We keep hearing from convenience stores and food-court tenants who want to sell fried food but aren't allowed a duct through the roof. I'd like us to build them a ventless hood: it covers electric fryers and a small broiler, filters out the grease, smoke and smell, and puts the air back in the room. Plan on 300 a year. It should cover a line of appliances 1100 mm wide and 900 mm deep, leave 1.7 m clear under the front edge, and move 2300 m³/h with clean filters.

We can't count on a ceiling or wall to carry anything. A site gives us 1.8 m of wall and 1.45 m out from it, a 750 mm aisle in front, ceilings from 3.1 m and floors up to 20 mm out of level. Keep the whole thing under 400 kg, and every section has to get through a 1 m doorway. Shop staff do the cleaning and filter changes, without tools and without lifting more than 12 kg. Expect hot greasy air and strong alkaline cleaners every day.

Power is 208 or 240 V single phase, and the hood itself may draw 3.5 A at most. The appliances have their own contactors and wait for our signal: they mustn't heat unless the filters are in, the air is moving and the fire protection is ready. A fire on the appliances or inside the hood has to be put out automatically, or by someone pulling a handle with up to 178 N (40 lbf). NFPA 96 applies. We're a sheet-metal shop, so no dedicated press tools for this job, and two people put each one together.

# The design

**What the site and the cooking ask for**

The hood must stand by itself, because neither ceiling nor wall may carry it. At the 400 kg limit, a floor that rocks it onto two legs puts 400 × 9.81 / 2 = 1960 N on each.

The flow of 2300 m³/h is 0.64 m³/s. It has to pass grease removal, fine filtering and odour removal, all serviced from a 750 mm aisle. The 1 m doorway limits each section more tightly than the 3.1 m ceiling does.

**Three walls and a separate hood**

Four posts would carry the load with less sheet, but leave the sides open to draughts that carry fumes away. I use two side walls and a rear wall. The side walls are 48 mm thick, folded as pans with screwed covers.

The hood meets the walls 1746 mm above the floor and ends at 2616 mm. That makes a section 870 mm high, or 874 mm over its screw heads, so it passes the doorway tipped on its side. The front edge rises to 1880 mm for headroom.

The bay is 1219 mm wide between the hood's sides and 1219 mm deep. A 900 mm appliance against the rear wall has 319 mm of hood in front of it. Triangular deflectors fill the 69.5 mm ledges where the walls stand wider than the hood, so that fumes do not collect there.

**An upright fine filter beside the blower**

A flat filter pack below the blower is the obvious stack. The scroll takes 380 mm and the pack 138 mm, and with only 50 mm of air space that makes 568 mm. The chamber has about 407 mm. The hood section would grow to about 1030 mm and miss the doorway.

So the 600 × 380 × 138 mm HEPA and carbon pack stands upright. Dirty air rises on its right, crosses it and enters the blower's chamber on its left. The blower discharges through a roof scoop with a 203 × 229 mm fire damper. A front duct and slotted grille are also built in; they are idle while the scoop is fitted.

The price is a small pack face. Its window is 550 × 330 mm, so 0.64 m³/s crosses it at 3.5 m/s.

**Grease that runs to one cup**

Two stock 16 × 20 in baffles fit across the bay with a 219 mm divider; three would need about 1500 mm. Their area is 2 × 0.394 × 0.495 = 0.39 m², or 1.6 m/s at the required flow. They lean 30 degrees, so caught grease runs down them instead of dripping on the food.

A trough seats them and drips into a gutter that falls 1 in 50, or 24 mm over its length. The gutter drains through a 22 mm bore into a slide-out pan. Pleated pre-filters stand behind the baffles in hooked cages.

At the front edge, two 120 mm fans blow room air down through 24 slots as a curtain. More overhang could do this job, but the site leaves only about 150 mm.

**Filter changes in a narrow aisle**

A side-hinged service door would sweep 633 mm of the 750 mm aisle, where someone stands on a step. This one lifts off up and forward at 45 degrees. Its top fold drops 6 mm behind two ramped cleats, and its own weight holds it.

The pack is 630 mm long with its handle and slides out forwards. It runs with 4.5 mm of side play until ramps at the end press its gasket onto the seat. I estimate a 150 N push for that, still to be tested.

**Permission to cook**

Six switches watch five filters and the service door. A filter switch stands 9.5 mm out and closes after 1 mm. A 495 mm filter pushed fully away from it in its 500 mm bay still presses it by 3.3 mm.

Airflow is read as total minus static pressure in the blower's 168 × 202 mm outlet. At the blower's rated 2550 m³/h the speed there is 20.9 m/s, which gives about 260 Pa. At 75 % of that flow it is 260 × 0.75² = 146 Pa. The switch is adjustable and is set on the finished hood, to 75 % of the flow measured with clean filters. A timer bridges the first 20 s for the blower only. Wired straight to the airflow switch's output, it would feed the contactor's coil too, before any air is proven, so a relay stands between them.

The appliance signal also needs a cocked fire release and an unbroken detector loop.

**Fire protection from stock pipe**

Two bought 1.5 gal wet-chemical tanks feed six nozzles: four over the appliances, one in the plenum and one at the blower's inlet. The runs are laid out from stock 3/8 NPT nipples of 4, 6, 7, 11 and 15 in, so no pipe is cut or threaded here. Taper threads never end at an exact length, so the bulkhead seals float 5 mm each way until tightened.

Seven heat detectors or a wire rope from the pull station trip the release. Six of them watch the appliances and one the plenum, because a fire that starts in there need not heat the other six. The rope's pull acts 58 mm from the wall cover, on studs 72 mm apart: 178 × 58 / 72 = 143 N, shared by two studs.

**Sheet, and what the shop asks of it**

Alkaline cleaners attack aluminium and zinc, so the sheet is brushed 304 stainless. I estimate 27 m² of it. At 1.2 mm that is about 255 kg, and brackets, bought parts and agent add about 85 kg. At 2 mm the sheet alone would weigh 425 kg. Brackets are 2.5 mm.

At 300 a year without press tools, nearly every sheet is laser cut and folded on the brake. That asks for a 1.5 mm inside radius (2.5 mm on the brackets), corner reliefs and open shapes. The louvred door and grille panel go to the turret punch, which forms louvres with a standard tool. The badge is milled, the drain tube sawn and the control panel's lettering etched.

Blower, fans, filters, legs, damper, fire parts and electrics are bought.

**Order of assembly**

Tabs on trough, deck, canopy and retainer stand in slots in the left housing. The right housing goes onto their other ends, and the shell is welded before any plastic goes in. Pipes, blower, switches and wiring follow.

The base is bolted up on site from its walls and panels, because in one piece it is 1090 mm deep. The hood is lowered onto it from a floor-standing lift and bolted through its open sides and back. Scoop, covers, filters and doors come last.

**Check against the brief**

- Appliances 1100 × 900 mm: met, in a bay of 1219 × 1219 mm.
- Front edge 1.7 m: met, 1880 mm.
- 2300 m³/h: missed by my estimate. The blower is rated at 2550 m³/h, but pack and damper may lose 900 Pa there, and 0.708 m³/s × 900 Pa = 637 W exceeds its 560 W motor. I expect about 1700 m³/h until a hood is measured. The pack needs a larger face, split in two with a switch for each half if it would pass 12 kg, and a matched blower, sized from their pressure curves; this may cost height, of which the doorway leaves 1000 − 874 = 126 mm.
- Grease, smoke and smell: not shown; what leaves the scoop has to be measured over working fryers and a broiler, with the larger pack.
- Self-supporting: met by the legs, each rated for 900 kg where 200 kg may rest on it. Tipping and sway as staff push and pull the pack have to be worked out.
- Floor space: met, 1597 of 1800 mm wide over cable gland and pull box, about 1300 of 1450 mm deep over the handle.
- Ceiling 3.1 m: met, the scoop ends at 2760 mm, or 2785 mm with the feet fully out.
- Floor 20 mm out of level: met, the feet screw out 25 mm.
- 400 kg: about 340 kg estimated, to be weighed.
- Doorway 1 m: met, 874 mm for the hood; the base goes through as loose walls and panels.
- Aisle 750 mm: met for the pack alone, which needs 630 mm. The 120 mm left in front of it holds nobody, so a place for staff and step beside it has to be worked out.
- No tools, 12 kg: met for the filters and the grease pan; the pack weighs 9 kg. It sits above 2.1 m, so staff need a step. A platform step with a handrail, sized for the aisle, must come with the hood, and so must a sign that filters are changed only over cold appliances, with the fryers' own lids on. The baffles hang 800 mm behind the appliances' front edge, and whether staff can reach them is to be tried. Missed for cleaning the curtain fans, which takes a coin, to open the louvred door's latches. These need hand knobs instead of slots, but not before the door has an interlock and the live terminals behind it a cover.
- 3.5 A: missed at 208 V. Motor, fans and lights take 560 + 40 + 30 = 630 W. At an assumed power factor of 0.82 that is 3.2 A at 240 V and 3.7 A at 208 V, more if 560 W is the motor's output. A larger motor for the flow would make this worse. The matched blower may draw at most 3.5 × 208 × 0.82 − 70 = 527 W, less what coils and transformers take, and the current is to be measured at 208 V. If motor and wheel lose half of that power, 527 / 2 / 0.64 = 410 Pa is left to move the air, so it is still open whether a pack that loses so little fits the hood.
- Appliance signal: missed for empty agent tanks, which nothing senses; the rest is to be tested. At 1700 m³/h the airflow switch is set to 65 Pa, because 146 Pa would never be reached. The tanks empty only when the release fires, which cuts the signal until it is cocked again, so the cover over the release needs a lock whose key stays with the firm that refills them. How to lock a sheet that 24 screws hold has to be worked out.
- Automatic fire release: to be tested over the appliances and in the plenum; missed for a fire that starts in the blower's chamber, which has a nozzle but no detector. It needs one in the same loop, and a place for it in the stream of air, with its terminals out of the grease, has to be worked out.
- Manual fire release, 178 N: to be tested.
- NFPA 96: pitched gutter and 75 % airflow setting are in; approval is still to come.
- Hot greasy air: to be measured at the filter switches, which are rated 125 °C; I assume 90 °C at the baffles.
- Cleaners: met by the 304 sheet and by the badge, pull station, pull ring, light bodies and latches, which are stainless because aluminium and zinc would be attacked. The lettering is etched, because a polycarbonate overlay stands only mild cleaner. Missed by the rocker and lamps, which are polycarbonate too, and by the interlock switches, whose PBT is attacked by strong alkalis when staff wipe out the filter bays: another plastic has to be found for them and tested. Missed also by the curtain fans, which staff clean and whose frames are painted aluminium: fans with frames that stand the cleaners have to be found. Missed by the blower, whose scroll and wheel are galvanised although its chamber has to be cleaned: the matched blower needs them in stainless steel. Open for the fire damper and pack frame, which are galvanised too: wherever cleaning reaches them they need stainless steel.
- No dedicated press tools: met, with laser, brake and a standard louvre tool.
- Two people, 300 a year: assembly time to be tested.

Some weak spots remain. The plenum has no drain and is wiped out through the filter openings; it needs a drain to the gutter, still to be laid out. The supply cable enters through the left cover, which stays tethered. The louvred door has neither interlock nor intake filter. It needs a two-pole interlock for the fans and a screwed cover over the live terminals behind it; where these fit around the fans and the switch tray has to be worked out. The blower comes out only after grille panel, duct, switch tray, fans and the wall behind them. NFPA 96 wants its chamber cleaned every three months, so it needs an access panel.

The model that follows doesn't have the larger pack and matched stainless blower, the detector in the blower's chamber, its access panel, the plenum's drain, the step and sign, the lock over the release, the new rocker, lamps, interlock switches and curtain fans, or the louvred door's interlock, cover and knobs; I hold its release until it has all of them.

design.py (build123d, millimetres) builds the pieces and their assembly, and ends with product, the parts list, where each made piece names the folder of its shop programs. Its other words: bodies: what moves as one, the first standing still; joins: how the copies of a body hold; joints: a tree, each at 0 in the pose drawn; followers: pushed along until they touch; cables: drawn only; order: each copy with the way it comes from, and how far; show: about six seconds of the product at work; carries: the load of its use; yearly: how many are made in a year; spec: the ratings, loads, sizes and flows of such a product. Part 1 of 3:

FILE: design.py
"""Ventless exhaust hood for electric fryers and broilers: a filtering hood with fire suppression, on three walls."""
import math

from build123d import *


X, Y, Z = Vector(1, 0, 0), Vector(0, 1, 0), Vector(0, 0, 1)
LEFT, RIGHT = SIDES = -1, 1
UP, DOWN = (Align.CENTER, Align.CENTER, Align.MIN), (Align.CENTER, Align.CENTER, Align.MAX)

# Sheet metal and fasteners
T, HEAVY = 1.2, 2.5  # shell, brackets
R = 1.5  # inside radius on the brake
BEND = R + T
LIP = 20  # return flanges; the cover screws stand in their middle
SCREW_D, PILOT, CLEAR = 4.2, 3.2, 5.5  # #8 tapping screws and their holes
STUD_D, PIN_HOLE, ROOF_STUD_D, BOLT_HOLE, CLINCH_HOLE, CONDUIT, GLAND_HOLE = 4, 4.5, 6, 7, 8.7, 22, 20.2
GROMMET_HOLE, SMALL_HOLE, TUBE_D = 25, 8, 5
TENON_W, TENON_PLAY = 20, 0.3  # tabs and slots that locate the shell's sheets for welding
FOAM, FOAM_GAP = 8, 5.2  # gaskets, free and fitted: they are drawn free, into the walls that squeeze them by 35 %

# Main sizes: x from the middle, y from the front, z from the floor
HALF, OUT = 609.5, 727  # inner and outer faces of the side housings
REAR, DEPTH = 1219, 1270  # inner and outer rear faces
LEG_H, SEAT, EDGE, TOP = 178, 1746, 1880, 2616  # foot of the walls, top of the walls, front edge, top of the hood
ROOF, STEP_X, RAIL_W = TOP - 38, 180, 25  # sunk roof, where it steps up, front rail
WALL_Y, WALL = 180, 48  # front of the side walls, their thickness
WALL_X, SLANT = OUT - WALL, math.hypot(WALL_Y, EDGE - SEAT)

# Base
WALL_MID, WALL_L = (WALL_Y + DEPTH) / 2, DEPTH - WALL_Y
LEG_X, LEG_YS = OUT - WALL / 2, (WALL_Y + 44, DEPTH - 44)
LEG_D, FOOT_D, FOOT_H, LEG_THREAD = 41, 32, 46, 12.7  # the stud is 1/2-13 UNC
FOOT_PITCH, FOOT_TRAVEL = 2, 25  # a 6 in leg, screwed out to 7 in
DEFLECTOR_H, DEFLECTOR_Y = 120, (WALL_Y + T + REAR) / 2
DEFLECTOR_HOLES = [(y, z) for y in (-480, -160, 160, 480) for z in (-35, -70)]
SKIRT, STIFFENER_HALF = 25, 560
PANEL_Y, PANEL_HOLES = REAR + LIP, (100, 250, 290)  # bolt line of a rear panel, holes from its middle
BOX_Y, BOX_Z, BOX_W, BOX_D, BOX_H, BOX_SUNK = 290, 1232, 116, 106, 132, 17  # pull station box

# Front
SEAM_X, SILL, GRILLE_Z, GAP = -25, 2165, 2344, 1  # seams between the four front panels
FOLD, DOOR_SIDE, CURTAIN = 16, 18, 40  # reach of the 45 degree folds, side flanges, curtain slot
DOOR_X, SERVICE_X = (SEAM_X - HALF) / 2, (SEAM_X + HALF) / 2
SLOT_AT, SLOT_L, SLOT_W, SLOT_PITCH, SLOT_ROWS = (-478.5, 2555), 50, 7.5, (52.5, 9.8), 20  # middle of the top row
LOUVRE_L, LOUVRE_W, LOUVRE_H, LOUVRE_PITCH, LOUVRE_COUNT, LOUVRE_Z = 102, 20, 10, (108, 28.5), (5, 3), 2241
LATCH_SPAN, LATCH_Z, LATCH_D, LATCH_FLAT, LATCH_PLAY = 413, 2301, 19, 16, 0.2
HANDLE_SPAN, HANDLE_Z = 128, 2226
PANEL_HALF, PANEL_LIP = HALF - GAP, 32  # the screwed panels slide in between the housings; returns of the control panel
DOOR_FOLD, DOOR_HOOK, DOOR_SWITCH_Z = 30, 6, 2490  # the service door's top fold, how far it drops behind its cleats, its interlock
CONTROL_Z, ROCKER_X, LAMP_X, LAMP_PITCH = 2086, -511, -435, 76.2
ROCKER_CUT, LAMP_CUT = (36.8, 21.1), (22, 14)
BADGE_AT, BADGE_W, BADGE_RISE, BADGE_DROP, BADGE_OVAL, BADGE_T, BADGE_RELIEF = (516, 2090), 94, 30, 33, (62, 42), 3, 2

# Top outlet
SCOOP_X, SCOOP_W, SCOOP_Y, SCOOP_D, SCOOP_TOP = -186.5, 229, 666, 203, 2760  # takes an 8 x 9 in damper
SCOOP_NOSE, SCOOP_KNEE, SCOOP_SLOPE, SCOOP_RIM = 421, 582, 30, 14
SCOOP_STUD_X, SCOOP_STUD_YS, DAMPER_YS, DAMPER_Z = 130, (478, 840), (691, 844), 2623
SCOOP_BACK, SCOOP_R = SCOOP_Y + SCOOP_D, 198  # turning radius under the roof
SCOOP_SHOULDER = ROOF + (SCOOP_Y - SCOOP_KNEE) * math.tan(math.radians(SCOOP_SLOPE))
HATCH = [(317, 69), (578, 69), (578, 421), (425, 421), (317, 233)]
HATCH_HOLES = [(327, 118), (370, 79), (524, 79), (568, 118), (568, 373), (524, 411), (409, 372), (338, 251)]

# Chambers
DECK, RISER_Y, LINER_Z = 2170, 680, 2025  # floor of the chambers, its step, front of the canopy
LINER_Y = RISER_Y - 30  # where the canopy meets the deck
FACE_Y, FAN_WALL_Y, OUTLET_Y, PLENUM_Y = 70, 178, 520, SCOOP_BACK + 5  # cross walls
PACK_X, PACK_W, PACK_L, PACK_H, MULLION_X = 12, 138, 600, 380, -45  # HEPA and carbon pack
PACK_PLAY, PACK_RAMP, PACK_LAND = 4.5, 18, 6  # the pack slides in free, and ramps press it onto its seat at the end
DUCT_X, DUCT_Y, DUCT_END, DUCT_LOW, DUCT_HIGH = -365, 45, 438, 2358, 2420  # front discharge duct, idle while the scoop is fitted
DUCT_MID, DUCT_HALF = (DUCT_X - HALF) / 2, (DUCT_X + HALF) / 2 - GAP
OUTLET_WALL = [(-HALF, DUCT_END), (-335, DUCT_END), (-335, OUTLET_Y), (-60, OUTLET_Y), (-60, RISER_Y + LIP), (PACK_X - T, RISER_Y + LIP)]
TANK_WALL = [(PACK_X, FACE_Y), (287, FACE_Y), (287, 258), (405, 453), (HALF, 453)]
BLOWER_AT, BLOWER_W, WHEEL_D, OUTLET_SPAN = (SCOOP_X, 360, DECK + 165), 204, 240, (45, 215)
BLOWER_FEET = [(u, v) for u in (-100, 100) for v in (-117, 117)]
FAN_XS, FAN_Y, FAN_S, FAN_T, FAN_P, FAN_BORE = (-235, -112), 88, 120, 38, 105, 115

# Filter rack: n is square to the leaning filters, u runs up along them
RACK_Y, RACK_Z, LEAN = 1118, 1995, 30  # lower front edge of the baffles
FILTER_W, FILTER_T, BAFFLE_H, PREFILTER_H = 495, 44.5, 394, 343  # actual sizes of 16 x 20 x 2 and 14 x 20 x 2 in filters
BAY_W, FILTER_PLAY, CAGE_GRIP = 500, 1.5, 16  # a bay takes filters up to 19 5/8 in wide; the cage's finger ledges
NOSE_U, SLOT_U, HOOK_U, CAGE_U, RETAINER_N = 375, 470, 318, -6, 132
DIVIDER, CAGE_N = HALF - BAY_W, FILTER_T + FILTER_PLAY + CAGE_GRIP
RAIL_N = CAGE_N + T + FILTER_T + 3  # the cage's hook has 3 mm of play on its rail
SWITCH_U, SWITCH_BOX_H = 200, 60  # the filters' interlocks and their sealed box
GUTTER_W, GUTTER_DEPTH, GUTTER_FALL, DRAIN_D, DRAIN_WALL = 37, 12, 1 / 50, 25, 1.5
CUP_X, CUP_Y, CUP_Z, CUP_L, CUP_W = -532, 1118, 1870, 176, 108  # GN 1/9 pan

# Fire suppression: pipe runs are counted between the middles of the fittings
PIPE_D, PIPE_WALL, PIPE_PITCH = 17.2, 2.3, 1.41  # 3/8 NPT, schedule 40; its taper is drawn and listed parallel
PORT, PIPE_THREAD, PIPE_CUT = 24, 10, 15  # reach of a fitting, thread engaged, thread cut
NIPPLES = {"Short pipe": 7, "Long pipe": 11, "Header pipe": 15, "Inlet pipe": 6, "Middle pipe": 4}  # stock lengths in inches
RUNS = {name: 25.4 * inches + 2 * (PORT - PIPE_THREAD) for name, inches in NIPPLES.items()}
SHORT, LONG, SPINE, INLET, MIDDLE = RUNS.values()
SEAL_D, SEAL_FLOAT, SWIVEL = 24, 5, 30  # the seals float so far each way until their nuts are tightened; tilt of the fan nozzle
SEAL_HOLE = SEAL_D + 2 * SEAL_FLOAT
NOZZLE_XS = [s * ((INLET + MIDDLE) / 2 + run) for s, run in ((RIGHT, LONG), (RIGHT, 0), (LEFT, 0), (LEFT, LONG))]
TANK_X, TANK_Y, TANK_D, HEADER_Z = NOZZLE_XS[0], 125, 178, 2520
HEADER_X, MANIFOLD_Y, MANIFOLD_Z = TANK_X + SHORT, TANK_Y + SHORT + SPINE, HEADER_Z - LONG
HEADER_YS = [TANK_Y, TANK_Y + SHORT, MANIFOLD_Y, MANIFOLD_Y + LONG]  # two tanks, manifold, plenum nozzle
FAN_NODE = Vector(NOZZLE_XS[1] - INLET, MANIFOLD_Y, MANIFOLD_Z)  # the branch into the blower's chamber

# Electrics
TAB_PITCH, TAB_L, RING_T, WASHER_T, LIGHT_HOLE, DETECTOR_D = 10, 8, 0.8, 0.9, 50, 20
SWITCH_CUT, SWITCH_RIM, PLUNGER_D, PLUNGER_CONE = (34, 28), 1, 24, 9  # interlocks
FREE_TIP, DOOR_TIP, PRESSED_TIP = 9.5, 5.5, T + (BAY_W - FILTER_W) / 2  # their tips stand so far out of the panel
PLATE_Y, PLATE_Z, PLATE_W, PLATE_H, STANDOFF = 290, 2412, 360, 230, 16  # component plate
ACCESS_Y, ACCESS_W = 325, 470  # opening to the plate and the earth studs
TRAY_AT, TRAY_W, TRAY_D = (-460, 95, DECK), 240, 114  # pressure switch tray
CANOPY_XS = -400, 0, 400


def at(point, normal, x_dir=None):
    return Plane(origin=point, z_dir=normal, x_dir=x_dir).location


def outward(place):
    return Plane(place).z_dir


def rack(n, u):
    """(y, z) of a point of the filter rack."""
    c, s = math.cos(math.radians(LEAN)), math.sin(math.radians(LEAN))
    return RACK_Y + n * c - u * s, RACK_Z + n * s + u * c


RACK_N, RACK_U = Y.rotate(Axis.X, LEAN), Z.rotate(Axis.X, LEAN)
SHELF = rack(-T, NOSE_U)[1]
CANOPY = Vector(0, LINER_Y - CURTAIN, DECK - T - LINER_Z).normalized()
CANOPY_DOWN = CANOPY.cross(X)


def on_canopy(x, run):
    return at(Vector(x, CURTAIN, LINER_Z) + CANOPY * run + CANOPY_DOWN * T, CANOPY_DOWN, X)


def on_slant(run, inward):
    """(y, z) of a point by the slanted underside of a housing."""
    way = Vector(0, WALL_Y, SEAT - EDGE) / SLANT
    return tuple(Z * EDGE + way * run + X.cross(way) * inward)[1:]


def tenon(y, z, normal):
    return at((0, y, z), normal, X)


def row(first, last, count):
    return [first + (last - first) * k / (count - 1) for k in range(count)]


# Places of the bought parts. Each place also makes its holes in the sheets.
LEGS = [Pos(s * LEG_X, y, LEG_H) for y in LEG_YS for s in SIDES]
FEET = [p * Pos(0, 0, -LEG_H) for p in LEGS]
LATCHES = [at((DOOR_X + s * LATCH_SPAN / 2, 0, LATCH_Z), -Y, Z) for s in SIDES]
ROCKER = at((ROCKER_X, 0, CONTROL_Z), -Y, Z)
LAMPS = [at((LAMP_X + k * LAMP_PITCH, 0, CONTROL_Z), -Y, X) for k in range(5)]
BADGE = at((BADGE_AT[0], 0, BADGE_AT[1]), -Y, X)
STATION = at((OUT + BOX_W / 2, BOX_Y, BOX_Z), -Y, X)
BLOWER = at(BLOWER_AT, X, Y)
BLOWER_BOLTS = [BLOWER * at((u, DECK - BLOWER_AT[2], v), Y) for u, v in BLOWER_FEET]
# Total and static pressure in the blower's outlet: they differ only while air flows, wherever the way is blocked
BLOWER_TAPS = [Pos(120, v, -BLOWER_W / 2) for v in (140, 120)]
FANS = [Pos(x, FAN_Y, DECK) for x in FAN_XS]
LIGHTS = [on_canopy(x, 170) for x in CANOPY_XS]
# The last detector stands in the plenum
DETECTORS = [*[on_canopy(x, 300) for x in CANOPY_XS],
             *[at((x, REAR, 1930), -Y, X) for x in reversed(CANOPY_XS)], at((-400, REAR, 2500), -Y, X)]
SWITCHES = [*[at((-14, FACE_Y, z), -Y, Z) for z in (DOOR_SWITCH_Z, DECK + 130)],  # door, pack
            *[at((s * (DIVIDER - T), *rack(n, SWITCH_U)), s * X, RACK_U) for s in SIDES for n in (26, CAGE_N + T + FILTER_T / 2)]]
TIPS = [DOOR_TIP] + 5 * [PRESSED_TIP]
RELEASE = at((HALF, 280, 2230), X, Y)
SEALS = [at((HALF + T, y, MANIFOLD_Z if y == MANIFOLD_Y else HEADER_Z), X) for y in HEADER_YS]
SEALS += [at((FAN_NODE.X, RISER_Y + T, MANIFOLD_Z), Y)]
PLATE = at((-HALF - T - STANDOFF, PLATE_Y, PLATE_Z), -X, -Y)
TRAY = Pos(TRAY_AT) * Pos(0, 0, STANDOFF)
ACCESS = at((-OUT, ACCESS_Y, PLATE_Z), -X, Y)
GLAND, PLENUM_PORT, PORT_D = at((-OUT, 610, 2350), -X), at((STEP_X, 560, TOP - 18), -X, Y), 10
GROMMETS = {"front": at((-HALF - T, 100, 2250), -X), "blower": at((-HALF - T, 240, 2250), -X),
            "curtain": at((-HALF - T, 110, 2132), -X), "rear": at((-HALF - T, PANEL_Y, 2200), -X),
            "release": at((HALF + T, 110, 2132), X), "gas": at((HALF + T, TANK_Y + SHORT / 2, 2580), X),
            "rack": at((0, REAR + T, 2284), Y)}
TUBE_HOLES = {**{name: at((x, FAN_WALL_Y - T, 2262), -Y) for name, x in (("total", -350), ("static", -330), ("clean", -310))},
              "curtain": at((-306, 130, DECK), Z),
              **{name: at((x - T, 130, ROOF - 15), -X) for name, x in (("mullion", MULLION_X), ("dirty", PACK_X))}}
TENONS = {"deck": [tenon(600, DECK - T / 2, Z), tenon(800, SHELF - T / 2, Z)],
        "canopy": [tenon(CURTAIN + T / 2, 1950, Y), on_canopy(0, 520) * Pos(0, 0, -T / 2)],
        "trough": [tenon(*rack(25, -T / 2), RACK_U), tenon(*rack(85, CAGE_U - T / 2), RACK_U)],
        "retainer": [tenon(*rack(60, SLOT_U + T / 2), RACK_U), tenon(*rack(RETAINER_N + T / 2, 400), RACK_N)]}

# Units on two screws: length and width of the body, height, terminals, places
UNITS = {"Contactor": (84, 62, 62, 8, [PLATE * Pos(-105, 62)]),
         "Terminal block": (90, 24, 18, 8, [PLATE * Pos(-105, -70)]),
         "Fuse holder": (60, 26, 36, 4, [PLATE * Pos(-105, -14)]),
         "Fire fuse holder": (60, 26, 36, 4, [PLATE * Pos(25, 0)]),
         "Motor relay": (36, 34, 44, 4, [PLATE * Pos(130, 23)]),
         "Lighting transformer": (60, 50, 52, 5, [PLATE * Pos(25, 62)]),  # a transformer's fifth terminal is its 208 V tap
         "Detection transformer": (60, 50, 52, 5, [PLATE * Pos(25, -62)]),
         "Alarm relay": (36, 34, 44, 4, [PLATE * Pos(130, 69)]),
         "End of line relay": (36, 34, 44, 4, [PLATE * Pos(130, -69)]),
         "Airflow relay": (36, 34, 44, 4, [PLATE * Pos(130, -23)]),
         "Pressure switch": (50, 50, 34, 3, [TRAY * Pos(x, y) for x in (0, 80) for y in (-31, 31)]),
         "Delay relay": (44, 44, 22, 3, [TRAY * Pos(-80, 31)]),
         "Buzzer": (36, 36, 24, 2, [TRAY * Pos(-80, -31)])}
ON_PLATE, ON_TRAY = list(UNITS)[:10], list(UNITS)[10:]
EAR, EAR_T = 7, 2  # from a unit's body to its screws, thickness of its ears


def unit_screws(*names):
    return [p * Pos(s * (UNITS[n][0] / 2 + EAR), 0, EAR_T) for n in names for p in UNITS[n][4] for s in SIDES]


def side_screws(side):
    m = LIP / 2
    hood = [*[(y, TOP - m) for y in row(44, DEPTH - 44, 7)], *[(m, z) for z in row(EDGE + 44, TOP - 44, 4)],
            on_slant(25, m), on_slant(SLANT - 25, m), *[(y, SEAT + m) for y in row(213, DEPTH - 42, 6)],
            *[(DEPTH - m, z) for z in row(SEAT + 44, TOP - 44, 5)]]
    wall = [*[(y, z) for y in (WALL_Y + m, DEPTH - m) for z in row(LEG_H + 51, SEAT - 51, 8)],
            *[(y, z) for z, n in ((SEAT - m, 6), (LEG_H + m, 3)) for y in row(WALL_Y + 51, DEPTH - 51, n)]]
    return {(name, side): [at((side * OUT, y, z), side * X) for y, z in spots] for name, spots in (("hood", hood), ("wall", wall))}


SCREWS = {**side_screws(LEFT), **side_screws(RIGHT),
          **{("deflector", s): [at((s * (WALL_X + T), DEFLECTOR_Y + y, SEAT - GAP + z), s * X) for y, z in DEFLECTOR_HOLES] for s in SIDES},
          "control": [at((s * (PANEL_HALF - PANEL_LIP + 10), CURTAIN + T, z), Y) for s in SIDES for z in (EDGE + 25, LINER_Z - 25)],
          "grille": [at((SEAM_X + 13, FACE_Y - T, z), -Y) for z in (GRILLE_Z + 25, DOOR_SWITCH_Z - 40)],
          "duct": [Pos(DUCT_MID + s * 78, y, ROOF) for s in SIDES for y in (221, 359)],
          "test port": [Pos(-55, 368, ROOF)],
          "hatch": [Pos(x, y, TOP + T) for x, y in HATCH_HOLES],
          "back": [at((x, DEPTH, z), Y) for x in row(-HALF + 50, HALF - 50, 4) for z in (SEAT + LIP / 2, TOP - LIP / 2)],
          "electrical cover": [ACCESS * Pos(k * (ACCESS_W + LIP) / 2, s * (PLATE_H + LIP) / 2, T) for k in (-1, 0, 1) for s in SIDES],
          "fan wall": [Pos(x, FAN_WALL_Y - 13, DECK + T) for x in (-580, -330, -80)],
          "tray": [TRAY * Pos(s * (TRAY_W / 2 + 11), -s * 30, T - STANDOFF) for s in SIDES],
          "tank clamp": [Pos(TANK_X - TANK_D / 2 - 19, y, DECK + HEAVY) for y in (100, 260)],
          "plate units": unit_screws(*ON_PLATE), "tray units": unit_screws(*ON_TRAY),
          "station": [STATION * Pos(x, y, 4) for x in (-28, 28) for y in (-28, 28)]}
FAN_SCREWS = [p * Pos(s * FAN_P / 2, s * FAN_P / 2, FAN_T) for p in FANS for s in SIDES]
DAMPER_SCREWS = [at((SCOOP_X + s * SCOOP_W / 2, y, DAMPER_Z), s * X) for s in SIDES for y in DAMPER_YS]
HANDLE_SCREWS = [at((SERVICE_X + s * HANDLE_SPAN / 2, T, HANDLE_Z), Y) for s in SIDES]

# Bolted joints: the bolts' places and the thickness between head and nut
BOLTS = {"panels": ([at((T, PANEL_Y, z), X) for z in row(LEG_H + 120, SEAT - 120, 4)], 2 * T),
         **{("wall", s): ([at((s * (WALL_X + T), PANEL_Y, z), s * X) for z in row(LEG_H + 120, SEAT - 120, 4)], 2 * T) for s in SIDES},
         "stiffener": ([at((s * (WALL_X / 2 + x), PANEL_Y, LEG_H - HEAVY), -Z) for s in SIDES for x in (PANEL_HOLES[0], -PANEL_HOLES[2])], HEAVY + T),
         "brackets": ([at((s * (WALL_X / 2 + x), PANEL_Y, LEG_H - HEAVY), -Z) for s in SIDES for x in PANEL_HOLES[1:]], HEAVY + T),
         "bracket arms": ([at((s * LEG_X, y, LEG_H - HEAVY), -Z) for s in SIDES for y in (1120, 1170)], 2 * HEAVY + T),
         **{("hood", s): ([Pos(s * LEG_X, y, SEAT + T) for y in row(WALL_Y + 70, DEPTH - 70, 4)], 2 * T) for s in SIDES},
         "hood rear": ([Pos(s * (WALL_X / 2 + x), PANEL_Y, SEAT + T) for s in SIDES for x in (PANEL_HOLES[0], -PANEL_HOLES[2])], 2 * T)}

# Clinch studs, from the sheet's far face, and the thickness under their nuts
STUDS = {"box": ([at((OUT - T, BOX_Y + BOX_D / 2 + y, BOX_Z + s * (BOX_H / 2 - 7)), X) for s in SIDES for y in (-36, 36)], 2 * T),
         "plate": ([at((-HALF, PLATE_Y + s * (PLATE_W / 2 + 11), PLATE_Z + z), -X) for s in SIDES for z in (-80, 80)], 2 * T),
         "release": ([RELEASE * Pos(x, y) for x in (-100, 100) for y in (-180, 180)], T + EAR_T),
         "earth": ([at((-HALF, 520, z), -X, Y) for z in (2420, 2340)], T + RING_T + WASHER_T),  # one for the supply alone, one for the bonds
         "panel earth": ([at((-570, 0, CONTROL_Z), Y, Z)], T + RING_T + WASHER_T)}
RINGS = [p * Pos(0, 0, T) for key in ("earth", "panel earth") for p in STUDS[key][0]]
ROOF_STUDS = [Pos(SCOOP_X + s * SCOOP_STUD_X, y, ROOF - T) for s in SIDES for y in SCOOP_STUD_YS]

GRILLE_PINS = [at((T - PANEL_HALF, 24, z), -X) for z in (GRILLE_Z + 40, ROOF - 60)]  # they slide into the left housing


# Sheet metal features

def folded(plane, length, *points, t=T, r=R):
    """A folded sheet, seen edge-on on the plane: one face follows the points and the metal lies on their left."""
    p = [Vector(q) for q in points]
    n = [Z.cross(b - a).normalized() for a, b in zip(p, p[1:])]
    mitres = [n[0], *[(a + b) / (1 + a.dot(b)) for a, b in zip(n, n[1:])], n[-1]]
    far = [q + m * t for q, m in zip(p, mitres)]
    with BuildPart() as sheet:
        with BuildSketch(plane) as section:
            Polygon(*p, *reversed(far), align=None)
            for k in range(1, len(p) - 1):
                inside, outside = (far[k], p[k]) if n[k - 1].cross(n[k]).Z > 0 else (p[k], far[k])
                fillet(section.vertices().sort_by_distance(inside)[0], max(r, t))
                fillet(section.vertices().sort_by_distance(outside)[0], max(r, t) + t)
        extrude(amount=length, dir=plane.z_dir)
    return sheet.part


def across(*points, x0=-HALF, x1=HALF, t=T):
    """A folded sheet that runs along x; points are (y, z)."""
    return folded(Plane.YZ.offset(x0), x1 - x0, *points, t=t)


def upright(*points, z0=DECK, z1=ROOF - T, t=T):
    """A folded sheet that runs along z; points are (x, y)."""
    return folded(Plane.XY.offset(z0), z1 - z0, *points, t=t)


def lengthwise(*points, y0, y1, t=T):
    """A folded sheet that runs along y; points are (x, z)."""
    return folded(Plane.XZ.offset(-y1), y1 - y0, *points, t=t)


def prism(plane, length, *corners, radius=0):
    with BuildPart() as block:
        with BuildSketch(plane) as outline:
            Polygon(*corners, align=None)
            if radius:
                fillet(outline.vertices(), radius)
        extrude(amount=length, dir=plane.z_dir)
    return block.part

def rectangle(u0, v0, u1, v1):
    return (u0, v0), (u1, v0), (u1, v1), (u0, v1)


def return_lip(start, end, out, lip=LIP):
    """Folds a stretch of a strip's outer edge inward, with a relief at each end."""
    start, run = Vector(start), Vector(end) - Vector(start)
    section = Plane(start, x_dir=-out, z_dir=run)
    add(prism(section.offset(-T), run.length + 2 * T, *rectangle(-T, -T, BEND, 2 * T)), mode=Mode.SUBTRACT)
    add(folded(section, run.length, (0, lip), (0, 0), (2 * BEND, 0)))


def side_lips(a, b):
    """Laps against both housings, from (y, z) a to b; they rise on its left."""
    return_lip((HALF, *a), (HALF, *b), X)
    return_lip((-HALF, *b), (-HALF, *a), -X)


def tenons(places, play=0):
    """Tabs at both ends of a sheet; with play, the slots for them."""
    with Locations(*places):
        Box(2 * (HALF + T + play), TENON_W + play, T + play, mode=Mode.SUBTRACT if play else Mode.ADD)


def cut_across(*corners):
    """Cuts an outline of (y, z) corners out over the hood's whole width."""
    add(prism(Plane.YZ.offset(-OUT), 2 * OUT, *corners), mode=Mode.SUBTRACT)


def end_strip(width, length):
    """Closes the end of a wall or housing: it lies on XY, and its return rises at x = 0."""
    reach = length / 2 - LIP - 2 * T
    with BuildPart() as strip:
        add(prism(Plane.XY, T, *rectangle(-width, -length / 2, 0, length / 2), radius=BEND))
        return_lip((0, -reach, 0), (0, reach, 0), X)
    return strip.part


def hat(width, depth):
    """A plate on two feet, its face on XY."""
    w, h = width / 2, -STANDOFF
    return lengthwise((w + 22, h + T), (w, h + T), (w, 0), (-w, 0), (-w, h + T), (-w - 22, h + T), y0=-depth / 2, y1=depth / 2)


def holes(d, *groups, reach=7):
    with Locations(*[p for group in groups for p in group]):
        Hole(d / 2, reach)


def windows(size, places, radius=0):
    with Locations(*places):
        add(prism(Plane.XY.offset(-4), 8, *rectangle(-size[0] / 2, -size[1] / 2, size[0] / 2, size[1] / 2), radius=radius), mode=Mode.SUBTRACT)


def handed(part, side):
    """The right-hand piece, or its mirror image."""
    return part if side == RIGHT else part.mirror(Plane.YZ)


def both_hands(places, spots):
    """The holes of a piece that serves on either side, seen from its origin."""
    return [place.inverse() * p for place in places for p in spots]


def bolts(*keys):
    return [p for key in keys for p in BOLTS[key][0]]


# Base. Sheets that occur once are drawn from the product's datum, the others about their own.

SOLES, HEADS = ([at((s * (OUT - T), WALL_MID, z), way, s * X) for s in SIDES] for z, way in ((LEG_H, Z), (SEAT, -Z)))
HOOD_OUTLINE = (0, EDGE), (WALL_Y, SEAT), (DEPTH, SEAT), (DEPTH, TOP), (0, TOP)
ROPE_X, ROPE_Y = WALL_X + 15, BOX_Y + 85  # the sheathed rope from the pull station rises inside the wall
ROPE_HOLES = [Pos(ROPE_X, ROPE_Y, SEAT + T), at((OUT, ROPE_Y, BOX_Z), X)]


def make_wall(side):
    x = OUT - T
    with BuildPart() as wall:
        add(handed(upright((x, DEPTH - LIP), (x, DEPTH), (WALL_X, DEPTH), (WALL_X, WALL_Y), (x, WALL_Y), (x, WALL_Y + LIP),
                           z0=LEG_H + T, z1=SEAT - T), side))
        holes(PILOT, SCREWS["wall", side])
        holes(CLEAR, SCREWS["deflector", side])
        holes(BOLT_HOLE, bolts(("wall", side)))
    return wall.part


def make_wall_head():
    with BuildPart() as head:
        add(end_strip(WALL - T, WALL_L))
        holes(PILOT, both_hands(HEADS, SCREWS["wall", RIGHT]))
        holes(BOLT_HOLE, both_hands(HEADS, bolts(("hood", RIGHT))))
        holes(16, both_hands(HEADS, ROPE_HOLES[:1]))
    return head.part


def leg_holes():
    holes(LEG_THREAD + 1, both_hands(SOLES[1:], LEGS))
    holes(BOLT_HOLE, both_hands(SOLES, bolts("bracket arms")))


def make_wall_sole():
    with BuildPart() as sole:
        add(end_strip(WALL - T, WALL_L))
        holes(PILOT, both_hands(SOLES, SCREWS["wall", RIGHT]))
        leg_holes()
    return sole.part


def make_wall_cover(side):
    with BuildPart() as cover:
        add(handed(prism(Plane.YZ.offset(OUT - T), T, *rectangle(WALL_Y + GAP, LEG_H + GAP, DEPTH - GAP, SEAT - GAP), radius=2), side))
        holes(CLEAR, SCREWS["wall", side])
        if side == RIGHT:
            holes(STUD_D, STUDS["box"][0])
            holes(GROMMET_HOLE, ROPE_HOLES[1:])
    return cover.part


def make_wall_stiffener():
    h = WALL - 2 * T
    return upright((0, 55), (0, 35), (h - T, 35), (h - T, -35), (0, -35), (0, -55), z0=-700, z1=700)


def make_leg_angle():
    x, half = 2 * T - WALL, WALL_L / 2 - LIP - 2
    with BuildPart() as angle:
        add(lengthwise((x, 40), (x, T), (-4, T), y0=-half, y1=half, t=HEAVY))
        leg_holes()
    return angle.part


def make_rear_panel():
    half = WALL_X / 2
    with BuildPart() as panel:
        add(upright((-half, DEPTH), (-half, REAR), (half, REAR), (half, DEPTH), z0=LEG_H + BEND + T, z1=SEAT - BEND - T))
        add(across((DEPTH, SEAT), (REAR, SEAT), (REAR, LEG_H), (DEPTH, LEG_H), x0=BEND - half, x1=half - BEND))
        holes(BOLT_HOLE, [at((s * half, p.position.Y, p.position.Z), X) for s in SIDES for p in bolts("panels")],
              [Pos(s * x, PANEL_Y, z) for s in SIDES for x in PANEL_HOLES for z in (LEG_H, SEAT)])
    return panel.part


def make_bottom_stiffener():
    with BuildPart() as stiffener:
        add(across((DEPTH, LEG_H), (REAR, LEG_H), (REAR, LEG_H - SKIRT), x0=-STIFFENER_HALF, x1=STIFFENER_HALF, t=HEAVY))
        fillet(stiffener.edges().filter_by(Axis.Y).group_by(Axis.Z)[0], 5)
        holes(BOLT_HOLE, bolts("stiffener"))
    return stiffener.part


def make_corner_bracket(side):
    inner = STIFFENER_HALF + 8
    with BuildPart() as bracket:
        add(across((DEPTH, LEG_H - SKIRT), (DEPTH, LEG_H), (1095, LEG_H), x0=inner, x1=OUT, t=HEAVY))
        add(prism(Plane.XY.offset(LEG_H - HEAVY), HEAVY, *rectangle(0, 1000, WALL_X + 2, REAR + 2), radius=5), mode=Mode.SUBTRACT)
        holes(BOLT_HOLE, bolts("brackets", "bracket arms"))
        holes(LEG_THREAD + 1, LEGS)
    return handed(bracket.part, side)


DEFLECTOR_SECTION = (0, 0), (0, -DEFLECTOR_H), (WALL_X - HALF, 0)


def make_deflector():
    half = REAR - DEFLECTOR_Y
    with BuildPart() as deflector:
        add(lengthwise(*DEFLECTOR_SECTION, y0=-half, y1=half))
        holes(PILOT, [at((0, y, z), X) for y, z in DEFLECTOR_HOLES])
    return deflector.part


def make_deflector_cap():
    with BuildPart() as cap:
        add(prism(Plane.XZ.offset(-T / 2), T, *DEFLECTOR_SECTION))
        fillet(cap.edges().filter_by(Axis.Y).sort_by(Axis.Z)[0], BEND)
    return cap.part


def make_pull_box():
    with BuildPart() as box:
        add(upright((OUT, BOX_Y), (OUT + BOX_W, BOX_Y), (OUT + BOX_W, BOX_Y + BOX_D), z0=BOX_Z - BOX_H / 2, z1=BOX_Z + BOX_H / 2))
        holes(PILOT, SCREWS["station"])
        holes(CONDUIT, [STATION])
    return box.part


def make_pull_box_back():
    front, back, half = BOX_Y + BEND, BOX_Y + BOX_D, BOX_H / 2 - BOX_SUNK
    with BuildPart() as box:
        add(across((front, BOX_Z - half), (back, BOX_Z - half), (back, BOX_Z + half), (front, BOX_Z + half), x0=OUT + BEND, x1=OUT + BOX_W - T))
        lip = lengthwise((OUT, BOX_Z + BOX_H / 2), (OUT, BOX_Z + half - T), (OUT + 2 * BEND, BOX_Z + half - T), y0=front, y1=back - 2 * BEND)
        add([lip, lip.mirror(Plane.XY.offset(BOX_Z))])
        holes(CLEAR, STUDS["box"][0])
    return box.part


# Welded shell of the hood

HOUSING_ENDS = [at((s * (OUT - T), DEPTH, (SEAT + TOP) / 2), -Y, s * X) for s in SIDES]
LIFTING_HOLES = [at((-HALF, y, TOP - 19), X) for y in (220, 1035)]


def make_housing(side):
    x, foot = OUT - T, SEAT + BEND
    with BuildPart() as housing:
        add(handed(lengthwise((x, TOP - LIP), (x, TOP), (HALF, TOP), (HALF, SEAT), (x, SEAT), (x, SEAT + LIP), y0=T, y1=DEPTH - T), side))
        cut_across((0, EDGE + 2), (WALL_Y - 1, foot), (WALL_Y + T, foot), (WALL_Y + T, SEAT), (0, SEAT))
        add(prism(Plane.YZ.offset(side * x - BEND), 2 * BEND, *rectangle(0, SEAT, WALL_Y + T, SEAT + LIP)), mode=Mode.SUBTRACT)
        holes(PILOT, SCREWS["hood", side])
        tenons([p for places in TENONS.values() for p in places], TENON_PLAY)
        holes(BOLT_HOLE, bolts(("hood", side)))
        holes(16, [Pos(side * (HALF + 26), y, TOP) for y in (115, DEPTH - 110)])
        holes(GROMMET_HOLE, GROMMETS.values())
        holes(SEAL_HOLE, SEALS)
        holes(STUD_D, *[STUDS[key][0] for key in ("plate", "earth", "release")])
        holes(PIN_HOLE, GRILLE_PINS)
        holes(10, LIFTING_HOLES)
        if side == RIGHT:
            holes(SMALL_HOLE, ROPE_HOLES[:1])
        else:
            holes(CONDUIT, [Pos(-696, y, TOP) for y in (672, 824)])
    return housing.part


def make_housing_nose(side):
    x = OUT - T
    with BuildPart() as nose:
        add(across((0, TOP), (0, EDGE), (WALL_Y, SEAT), x0=HALF, x1=x))
        return_lip((x, 0, TOP - LIP - 2 * T), (x, 0, EDGE + 14), X)
        return_lip(*[(x, *on_slant(run, 0)) for run in (14, SLANT - 14)], X)
        holes(PILOT, SCREWS["hood", RIGHT])
    return handed(nose.part, side)


def make_housing_end():
    with BuildPart() as end:
        add(end_strip(OUT - T - HALF, TOP - SEAT))
        holes(PILOT, both_hands(HOUSING_ENDS, SCREWS["hood", RIGHT]))
    return end.part


def make_housing_cover(side):
    with BuildPart() as cover:
        with BuildSketch(Plane.YZ.offset(side * (OUT - T / 2))) as outline:
            Polygon(*HOOD_OUTLINE, align=None)
            offset(amount=-GAP, kind=Kind.INTERSECTION)
            fillet(outline.vertices(), 2)
        extrude(amount=T / 2, both=True)
        holes(CLEAR, SCREWS["hood", side])
        if side == LEFT:  # opening to the component plate, and the supply's entry
            windows((ACCESS_W, PLATE_H), [ACCESS], 3)
            holes(PILOT, SCREWS["electrical cover"])
            holes(GLAND_HOLE, [GLAND])
    return cover.part


def make_electrical_cover():
    with BuildPart() as cover:
        with BuildSketch(ACCESS):
            RectangleRounded(ACCESS_W + 2 * LIP, PLATE_H + 2 * LIP, 3)
            with Locations(*[(0, s * (PLATE_H - LIP) / 2) for s in SIDES]), GridLocations(SLOT_PITCH[0], SLOT_PITCH[1], 8, 2):
                SlotOverall(40, 4, mode=Mode.SUBTRACT)  # cooling air comes in below and leaves above
        extrude(amount=T)
        holes(CLEAR, SCREWS["electrical cover"])
    return cover.part


def make_rear_liner():
    back = DEPTH - T
    with BuildPart() as liner:
        add(across((back, TOP - LIP), (back, TOP), (REAR, TOP), (REAR, SEAT), (back, SEAT), (back, SEAT + LIP)))
        holes(PILOT, SCREWS["back"])
        holes(BOLT_HOLE, bolts("hood rear"))
        holes(DETECTOR_D + 0.4, DETECTORS[3:])
        holes(GROMMET_HOLE, [GROMMETS["rack"]])
    return liner.part


def make_back_cover():
    with BuildPart() as cover:
        add(prism(Plane.XZ.offset(-DEPTH), T, *rectangle(GAP - HALF, SEAT + GAP, HALF - GAP, TOP - GAP), radius=2))
        holes(CLEAR, SCREWS["back"])
    return cover.part


DECK_FRONT = FOLD + T * math.sqrt(0.5)  # the doors' folds stop against it


def make_deck():
    with BuildPart() as deck:
        add(across(rack(-T, SLOT_U), rack(-T, NOSE_U), (RISER_Y, SHELF), (RISER_Y, DECK), (DECK_FRONT, DECK), (DECK_FRONT, DECK - 25)))
        side_lips((540, DECK), (CURTAIN + 5, DECK))
        tenons(TENONS["deck"])
        holes(FAN_BORE, FANS)
        holes(SEAL_HOLE, SEALS[-1:])
        holes(PILOT, FAN_SCREWS, *[SCREWS[key] for key in ("fan wall", "tray", "tank clamp")])
        holes(CLINCH_HOLE, BLOWER_BOLTS)
        holes(SMALL_HOLE, [TUBE_HOLES["curtain"]])
    return deck.part


def make_deck_stiffener():  # under the blower and the tanks
    return hat(40, 2 * HALF - LIP)


def make_pipe_hanger():
    reach = MANIFOLD_Y - RISER_Y - T
    with BuildPart() as hanger:
        add(upright((0, reach + LIP + SEAL_FLOAT), (0, 0), (30, 0), z0=-LIP, z1=LIP, t=HEAVY))
        fillet(hanger.edges().filter_by(Axis.X).group_by(Axis.Y)[-1], 10)
        windows((18 + 2 * SEAL_FLOAT, 18), [at((0, reach, 0), X, Y)], 8)
    return hanger.part


def make_canopy():
    with BuildPart() as canopy:
        add(across((RISER_Y - 5, DECK - T), (LINER_Y, DECK - T), (CURTAIN, LINER_Z), (CURTAIN, EDGE)))
        side_lips(*[tuple(on_canopy(0, run).position)[1:] for run in (25, 430)])
        tenons(TENONS["canopy"])
        holes(CLEAR, SCREWS["control"])
        holes(LIGHT_HOLE, LIGHTS)
        holes(DETECTOR_D + 0.4, DETECTORS[:3])
    return canopy.part


def on_rear(u, y=REAR):
    """The n at which a line of the rack meets the rear liner."""
    return (y - rack(0, u)[0]) / math.cos(math.radians(LEAN))


LEDGE_Z, GUTTER_Y = rack(-0.5, 0)[1], RACK_Y - 3 - GUTTER_W / 2
TREADS = [rack(CAGE_N - 0.5, CAGE_U), rack(CAGE_N - 0.5 + CAGE_U / math.tan(math.radians(LEAN)), 0), rack(-0.5, 0)]
GUTTER = Plane((0.1 - HALF, GUTTER_Y, LEDGE_Z - GUTTER_DEPTH - 2 * HALF * GUTTER_FALL), x_dir=Y, z_dir=(1, 0, GUTTER_FALL))  # its low end
DRAIN, DRAIN_L = GUTTER.location * at((0, 0, 50), -Y), 80  # a tube down to the cup


def make_trough():  # its treads seat baffles and cages, and drip into the gutter
    back = rack(on_rear(CAGE_U, REAR - T), CAGE_U)
    with BuildPart() as trough:
        add(across((back[0], back[1] + LIP), back, *TREADS, (RACK_Y - 14, LEDGE_Z)))
        tenons(TENONS["trough"])
    return trough.part


def make_gutter():  # pitched to its drain, as NFPA 96 asks
    half = GUTTER_W / 2
    with BuildPart() as gutter:
        add(folded(GUTTER, 2 * HALF + 2, (-half, 50), (-half, 0), (half, 0), (half, 50)))
        split(bisect_by=Plane.XY.offset(LEDGE_Z - T), keep=Keep.BOTTOM)
        Box(2 * HALF, 2 * DEPTH, 2 * TOP, mode=Mode.INTERSECT)
        holes(DRAIN_D - 2 * DRAIN_WALL, [DRAIN])
    return gutter.part


def make_retainer():  # roof and back of the baffles' slot
    with BuildPart() as retainer:
        add(across(rack(-T, SLOT_U), rack(RETAINER_N, SLOT_U), rack(RETAINER_N, HOOK_U)))
        tenons(TENONS["retainer"])
    return retainer.part


def make_cage_rail():  # the cages hook into it
    back, front = RETAINER_N - T, RAIL_N + T
    return across(rack(back, HOOK_U + 16), rack(back, HOOK_U), rack(front, HOOK_U), rack(front, HOOK_U + 19))


def rack_plane(n, u):
    """x across the rack, y square to the filters, z up along them."""
    return Plane((0, *rack(n, u)), x_dir=X, z_dir=RACK_U)


SEAT_U, SEAT_L = 10, 306  # foot and length of the flanges that close the gaps beside the filters


def make_divider():  # its cheeks guide the filters over the sunk interlocks
    deep, foot = RETAINER_N - 2, CAGE_U + 0.3
    with BuildPart() as divider:
        add(folded(rack_plane(0, foot), SLOT_U - 2 - foot, (-DIVIDER, deep), (-DIVIDER, 0), (DIVIDER, 0), (DIVIDER, deep)))
        cut_across(*TREADS, rack(-0.5, CAGE_U))
        cut_across(*[rack(*p) for p in rectangle(RAIL_N - BEND, CAGE_U, deep + 1, HOOK_U + 20)])
        flange = folded(rack_plane(RAIL_N, SEAT_U), SEAT_L, (DIVIDER, -2 * BEND), (DIVIDER, 0), (DIVIDER + LIP, 0))
        add([flange, handed(flange, LEFT)])
        windows((SWITCH_CUT[0] + 6, SWITCH_CUT[1] + 5), SWITCHES[2:], 2)
        windows((12, 8), [at((0, *rack(0, 0)), RACK_N, X)], 2)  # weep hole
    return divider.part


def make_rack_angle():  # closes the gap between the filters and a housing
    with BuildPart() as angle:
        add(upright((-LIP, 0), (0, 0), (0, 14), z0=-SEAT_L / 2, z1=SEAT_L / 2))
        chamfer(angle.edges().filter_by(Axis.X).group_by(Axis.Y)[-1], 10)
    return angle.part


CASE_HALF, CASE_N, CASE_LOW, CASE_HIGH = DIVIDER - T, 3, SWITCH_U - SWITCH_BOX_H / 2, SWITCH_U + SWITCH_BOX_H / 2  # the switch box


def make_switch_box():  # welded tight to its lid and the rear liner, it keeps the interlocks' wiring out of the fumes
    floor, top = on_rear(CASE_LOW), on_rear(CASE_HIGH)
    mouth = Plane((0, *rack(top, 0)), x_dir=X, z_dir=-RACK_N)
    with BuildPart() as box:
        add(folded(mouth, top - CASE_N, (-CASE_HALF, CASE_HIGH), (-CASE_HALF, CASE_LOW), (CASE_HALF, CASE_LOW), (CASE_HALF, CASE_HIGH)))
        cut_across(rack(floor, CASE_LOW), rack(floor, CASE_LOW + BEND + 0.3), rack(top, CASE_HIGH), rack(top, CASE_LOW))
        windows(SWITCH_CUT, SWITCHES[2:])
    return box.part


def make_switch_box_lid():
    return across(rack(on_rear(CASE_HIGH - T), CASE_HIGH), rack(CASE_N - T, CASE_HIGH), rack(CASE_N - T, CASE_LOW), x0=T - CASE_HALF, x1=CASE_HALF - T)

def make_cup_holder():
    half, front, low = CUP_W / 2 + LIP, CUP_Y - CUP_L / 2, CUP_Z - 40
    with BuildPart() as holder:
        add(lengthwise((half, low), (half, CUP_Z), (-half, CUP_Z), (-half, low), y0=front, y1=REAR, t=HEAVY))
        add(prism(Plane.YZ.offset(-half), 2 * half, (front, low), (CUP_Y, low), (front, CUP_Z - 16)), mode=Mode.SUBTRACT)
        windows((CUP_W - 18, 2 * CUP_L - 18), [Pos(0, front, CUP_Z)], 14)
    return holder.part


DECK_STEP = (RISER_Y - 2, DECK), (REAR, DECK), (REAR, SHELF), (RISER_Y, SHELF), (RISER_Y, DECK + 2)

def make_plenum_wall():  # the pack seals against it
    middle, length, height = DECK + PACK_H / 2, PACK_L - 50, PACK_H - 50
    edge, roof = FACE_Y + (PACK_L + length) / 2, ROOF - T
    with BuildPart() as wall:
        add(upright((MULLION_X, FACE_Y), (PACK_X, FACE_Y), (PACK_X, PLENUM_Y + T), (-HALF, PLENUM_Y + T)))
        cut_across(*DECK_STEP)
        return_lip((PACK_X - T, PLENUM_Y - 10, roof), (PACK_X - T, FACE_Y + 25, roof), Z)  # laps under the roof
        return_lip((10 - HALF, PLENUM_Y, roof), (PACK_X - 12, PLENUM_Y, roof), Z)
        windows((length, height), [at((PACK_X, FACE_Y + PACK_L / 2, middle), X, Y)], 5)
        add(upright((PACK_X - 6, edge - 13), (PACK_X, edge - 3), (PACK_X, edge + 3),  # leads the gasket over the window's far edge
                    z0=middle - height / 2 + 6, z1=middle + height / 2 - 6))
        windows(SWITCH_CUT, SWITCHES[:2])
        holes(PILOT, SCREWS["grille"])
        holes(SMALL_HOLE, [TUBE_HOLES["dirty"]])
    return wall.part


def make_outlet_wall():
    low, high = (BLOWER_AT[2] + v for v in OUTLET_SPAN)
    with BuildPart() as wall:
        add(upright(*OUTLET_WALL))
        cut_across(*DECK_STEP)
        windows((BLOWER_W - 2, high - low - 2), [at((SCOOP_X, OUTLET_Y, (low + high) / 2), Y, X)], 3)
        windows((DUCT_X + HALF - 24, ROOF - DUCT_HIGH - 24), [at((DUCT_MID, DUCT_END, (ROOF + DUCT_HIGH) / 2), Y, X)], 3)
    return wall.part


def make_tank_wall():
    with BuildPart() as wall:
        add(upright((PACK_X, FACE_Y + LIP), *TANK_WALL, z1=TOP - T))
        for corners in ((0, DECK, PACK_X + PACK_W + PACK_PLAY + 1, DECK + PACK_H + 1), (0, ROOF - T, STEP_X + BEND, TOP), (HALF - BEND, TOP - 16, HALF, TOP)):
            add(prism(Plane.XZ, -REAR, *rectangle(*corners)), mode=Mode.SUBTRACT)  # for the pack, the sunk roof and the raised roof's flange
    return wall.part


def make_pack_guide(upper=False):  # its far end is the ramp for the pack's rear corner
    land, end = PACK_L - PACK_LAND, PACK_L - PACK_LAND - PACK_RAMP - 10
    with BuildPart() as guide:
        add(lengthwise((PACK_PLAY, 40), (PACK_PLAY, 0), (PACK_PLAY + LIP, 0), y0=5, y1=end, t=HEAVY))
        add(upright((0, PACK_L + PACK_LAND), (0, land), (PACK_PLAY, land - PACK_RAMP), (PACK_PLAY, end - 5), z0=3 * HEAVY, z1=40, t=HEAVY))
    return guide.part.mirror(Plane.XY) if upper else guide.part


def make_tank_saddle():
    z = DECK + 180
    with BuildPart() as saddle:
        add(lengthwise((HALF, z - 30), (HALF, z), (TANK_X + TANK_D / 2 - 20, z), y0=TANK_Y - 70, y1=TANK_Y + SHORT + 70, t=HEAVY))
        holes(TANK_D + 30, [Pos(TANK_X - 15, y, z) for y in HEADER_YS[:2]])  # each tank can shift to meet its pipe
    return saddle.part


def make_tank_clamp():
    x = TANK_X - TANK_D / 2
    with BuildPart() as clamp:
        add(lengthwise((x - 30, DECK), (x, DECK), (x, DECK + 80), y0=TANK_Y - 45, y1=TANK_Y + SHORT + 15, t=HEAVY))
        holes(CLEAR, SCREWS["tank clamp"])
    return clamp.part


def make_wall_stop():  # the suction draws the fan wall against it
    return across((0, 10), (0, 0), (LIP, 0), x0=-90, x1=90)


def make_door_guide():  # keeps the louvred door's left flange against the housing
    x = GAP + T + 0.5 - HALF
    return lengthwise((x, DECK + 40), (x, DECK), (x + LIP, DECK), y0=6, y1=37, t=HEAVY)


def make_front_rail():
    with BuildPart() as rail:
        add(across((RAIL_W, TOP - LIP), (RAIL_W, TOP), (0, TOP), (0, ROOF), x0=BEND - HALF, x1=HALF - BEND))
        add(upright((-HALF, LIP), (-HALF, 0), (HALF, 0), (HALF, LIP), z0=ROOF, z1=TOP - 2 * BEND))  # tabs for the spot welds
    return rail.part


def make_door_cleat():  # pushed shut, the service door's top fold rides up the ramp and drops behind the crest
    slope = ROOF - GAP - T * math.sqrt(2)  # where the fold's underside would meet the front face
    crest, root, web = DOOR_FOLD - DOOR_HOOK - 2, DOOR_FOLD + 6, DOOR_FOLD + 22
    return across((web + 15, TOP - T), (web, TOP - T), (web, slope - root), (root, slope - root), (crest, slope - crest),
                  (4, slope - DOOR_FOLD - 1), x0=-50, x1=50)


def make_roof():
    with BuildPart() as roof:
        add(lengthwise((-HALF, TOP), (-HALF, ROOF - T), (STEP_X + T, ROOF - T), y0=RAIL_W + BEND, y1=REAR))
        add(across((RAIL_W, TOP - BEND), (RAIL_W, ROOF - T), (RAIL_W + 2 * BEND, ROOF - T), x0=BEND + T - HALF, x1=STEP_X))
        opening = rectangle(SCOOP_X - SCOOP_W / 2 - GAP, OUTLET_Y + T, SCOOP_X + SCOOP_W / 2 + GAP, SCOOP_BACK + GAP)
        add(prism(Plane.XY.offset(ROOF - 5), 10, *opening), mode=Mode.SUBTRACT)
        holes(ROOF_STUD_D, ROOF_STUDS)
        holes(CLEAR, SCREWS["duct"])
        holes(PILOT, SCREWS["test port"])
        holes(10, LIFTING_HOLES)
        holes(5, [Pos(x, DUCT_END + T / 2, ROOF) for x in row(-576, -349, 3)], [Pos(x, PLENUM_Y + LIP / 2, ROOF) for x in (-576, -462)])  # plug welds
    return roof.part


def make_raised_roof():
    welds = [(189, FACE_Y), (265, FACE_Y), *[(TANK_WALL[1][0], y) for y in row(89, 233, 3)],
             *[Vector(TANK_WALL[2]) * (1 - k) + Vector(TANK_WALL[3]) * k for k in row(0.06, 0.94, 3)], *[(x, TANK_WALL[3][1]) for x in row(423, 587, 3)]]
    with BuildPart() as roof:
        add(lengthwise((HALF, TOP - 15), (HALF, TOP), (STEP_X, TOP), (STEP_X, ROOF), y0=RAIL_W, y1=REAR))
        with BuildSketch(Plane.XY.offset(TOP)):
            Polygon(*HATCH, align=None)
            offset(amount=-LIP, kind=Kind.INTERSECTION)
        extrude(amount=-T, mode=Mode.SUBTRACT)
        holes(PILOT, SCREWS["hatch"])
        holes(PORT_D + 0.4, [PLENUM_PORT])
        holes(5, [Pos(Vector(p) + Z * TOP) for p in welds])  # plug welds on the tank wall
    return roof.part


def make_roof_hatch():
    with BuildPart() as hatch:
        add(prism(Plane.XY.offset(TOP), T, *HATCH, radius=2))
        holes(CLEAR, SCREWS["hatch"])
    return hatch.part


# Screwed-in sheets

def make_fan_wall():  # its side reaches forward to the door and keeps fingers from the fans
    left = GAP - HALF
    with BuildPart() as wall:
        add(upright((MULLION_X, 6), (MULLION_X, FAN_WALL_Y), (left, FAN_WALL_Y), z0=DECK + BEND, z1=ROOF - T - GAP))
        add(across((FAN_WALL_Y - 24, DECK), (FAN_WALL_Y, DECK), (FAN_WALL_Y, DECK + 2 * BEND), x0=left, x1=MULLION_X - 2 * BEND))
        add(prism(Plane.XZ, -REAR, *rectangle(-HALF, DUCT_LOW - GAP, DUCT_X, ROOF)), mode=Mode.SUBTRACT)
        add(prism(Plane.YZ, -HALF, *rectangle(0, GRILLE_Z - 22, DOOR_SIDE + 2, ROOF)), mode=Mode.SUBTRACT)  # for the panels' folds
        holes(CLEAR, SCREWS["fan wall"])
        holes(SMALL_HOLE, [TUBE_HOLES[name] for name in ("total", "static", "clean", "mullion")])
    return wall.part


DUCT_FLOOR = (DUCT_Y, DUCT_LOW), (FAN_WALL_Y + 7, DUCT_LOW), (FAN_WALL_Y + 97, DUCT_HIGH), (DUCT_END, DUCT_HIGH)


def make_duct_side(side):
    half, roof = DUCT_HALF, ROOF - T
    with BuildPart() as cheek:
        add(prism(Plane.YZ.offset(half - T), T, *DUCT_FLOOR, (DUCT_END, roof - BEND), (DUCT_Y, roof - BEND)))
        add(lengthwise((half, roof - 2 * BEND), (half, roof), (half - 58, roof), y0=DUCT_Y, y1=DUCT_END))
        holes(PILOT, [Pos(-DUCT_MID, 0) * p for p in SCREWS["duct"][2:]])
    return handed(cheek.part, side)


def make_duct_floor():
    return across(*DUCT_FLOOR, x0=T - DUCT_HALF, x1=DUCT_HALF - T)


def make_component_plate():
    with BuildPart() as plate:
        add(hat(PLATE_W, PLATE_H))
        holes(PILOT, [PLATE.inverse() * p for p in SCREWS["plate units"]])
        holes(CLEAR, [PLATE.inverse() * p for p in STUDS["plate"][0]])
    return plate.part


def make_switch_tray():
    with BuildPart() as tray:
        add(hat(TRAY_W, TRAY_D))
        holes(PILOT, [TRAY.inverse() * p for p in SCREWS["tray units"]])
        holes(CLEAR, [TRAY.inverse() * p for p in SCREWS["tray"]])
    return tray.part


def make_cage():  # x across, y square to the filter, z up along it
    top, back, hook = PREFILTER_H + 2 * (T + FILTER_PLAY), 2 * T + FILTER_T + FILTER_PLAY, RAIL_N + 2 * T - CAGE_N
    half, inner, pane = FILTER_W / 2, FILTER_W / 2 - 8, (FILTER_W - 56, 94)
    middles = row(65, top - 65, 3)
    with BuildPart() as cage:
        add(across((hook + 5, top - 20), (hook, top - 11), (hook, top), (0, top), (0, 0), (back, 0), (back, 15), x0=-half, x1=half))
        windows(pane, [at((0, 0, z), Y, X) for z in middles], 5)
        for s in SIDES:  # side flanges close the gap to the baffle's frame
            add(prism(Plane.XZ.offset(-T), T, *rectangle(s * (inner - BEND), 14, s * half, top - 14)), mode=Mode.SUBTRACT)
        flange = upright((inner, -CAGE_GRIP), (inner, T), (inner - 2 * BEND, T), z0=16, z1=top - 16)
        add([flange, handed(flange, LEFT)])
        for z in middles[:2]:  # finger ledges
            edge = z + pane[1] / 2 - BEND
            add(across((-CAGE_GRIP, edge), (T, edge), (T, edge + 2 * BEND), x0=-100, x1=100))
    return cage.part
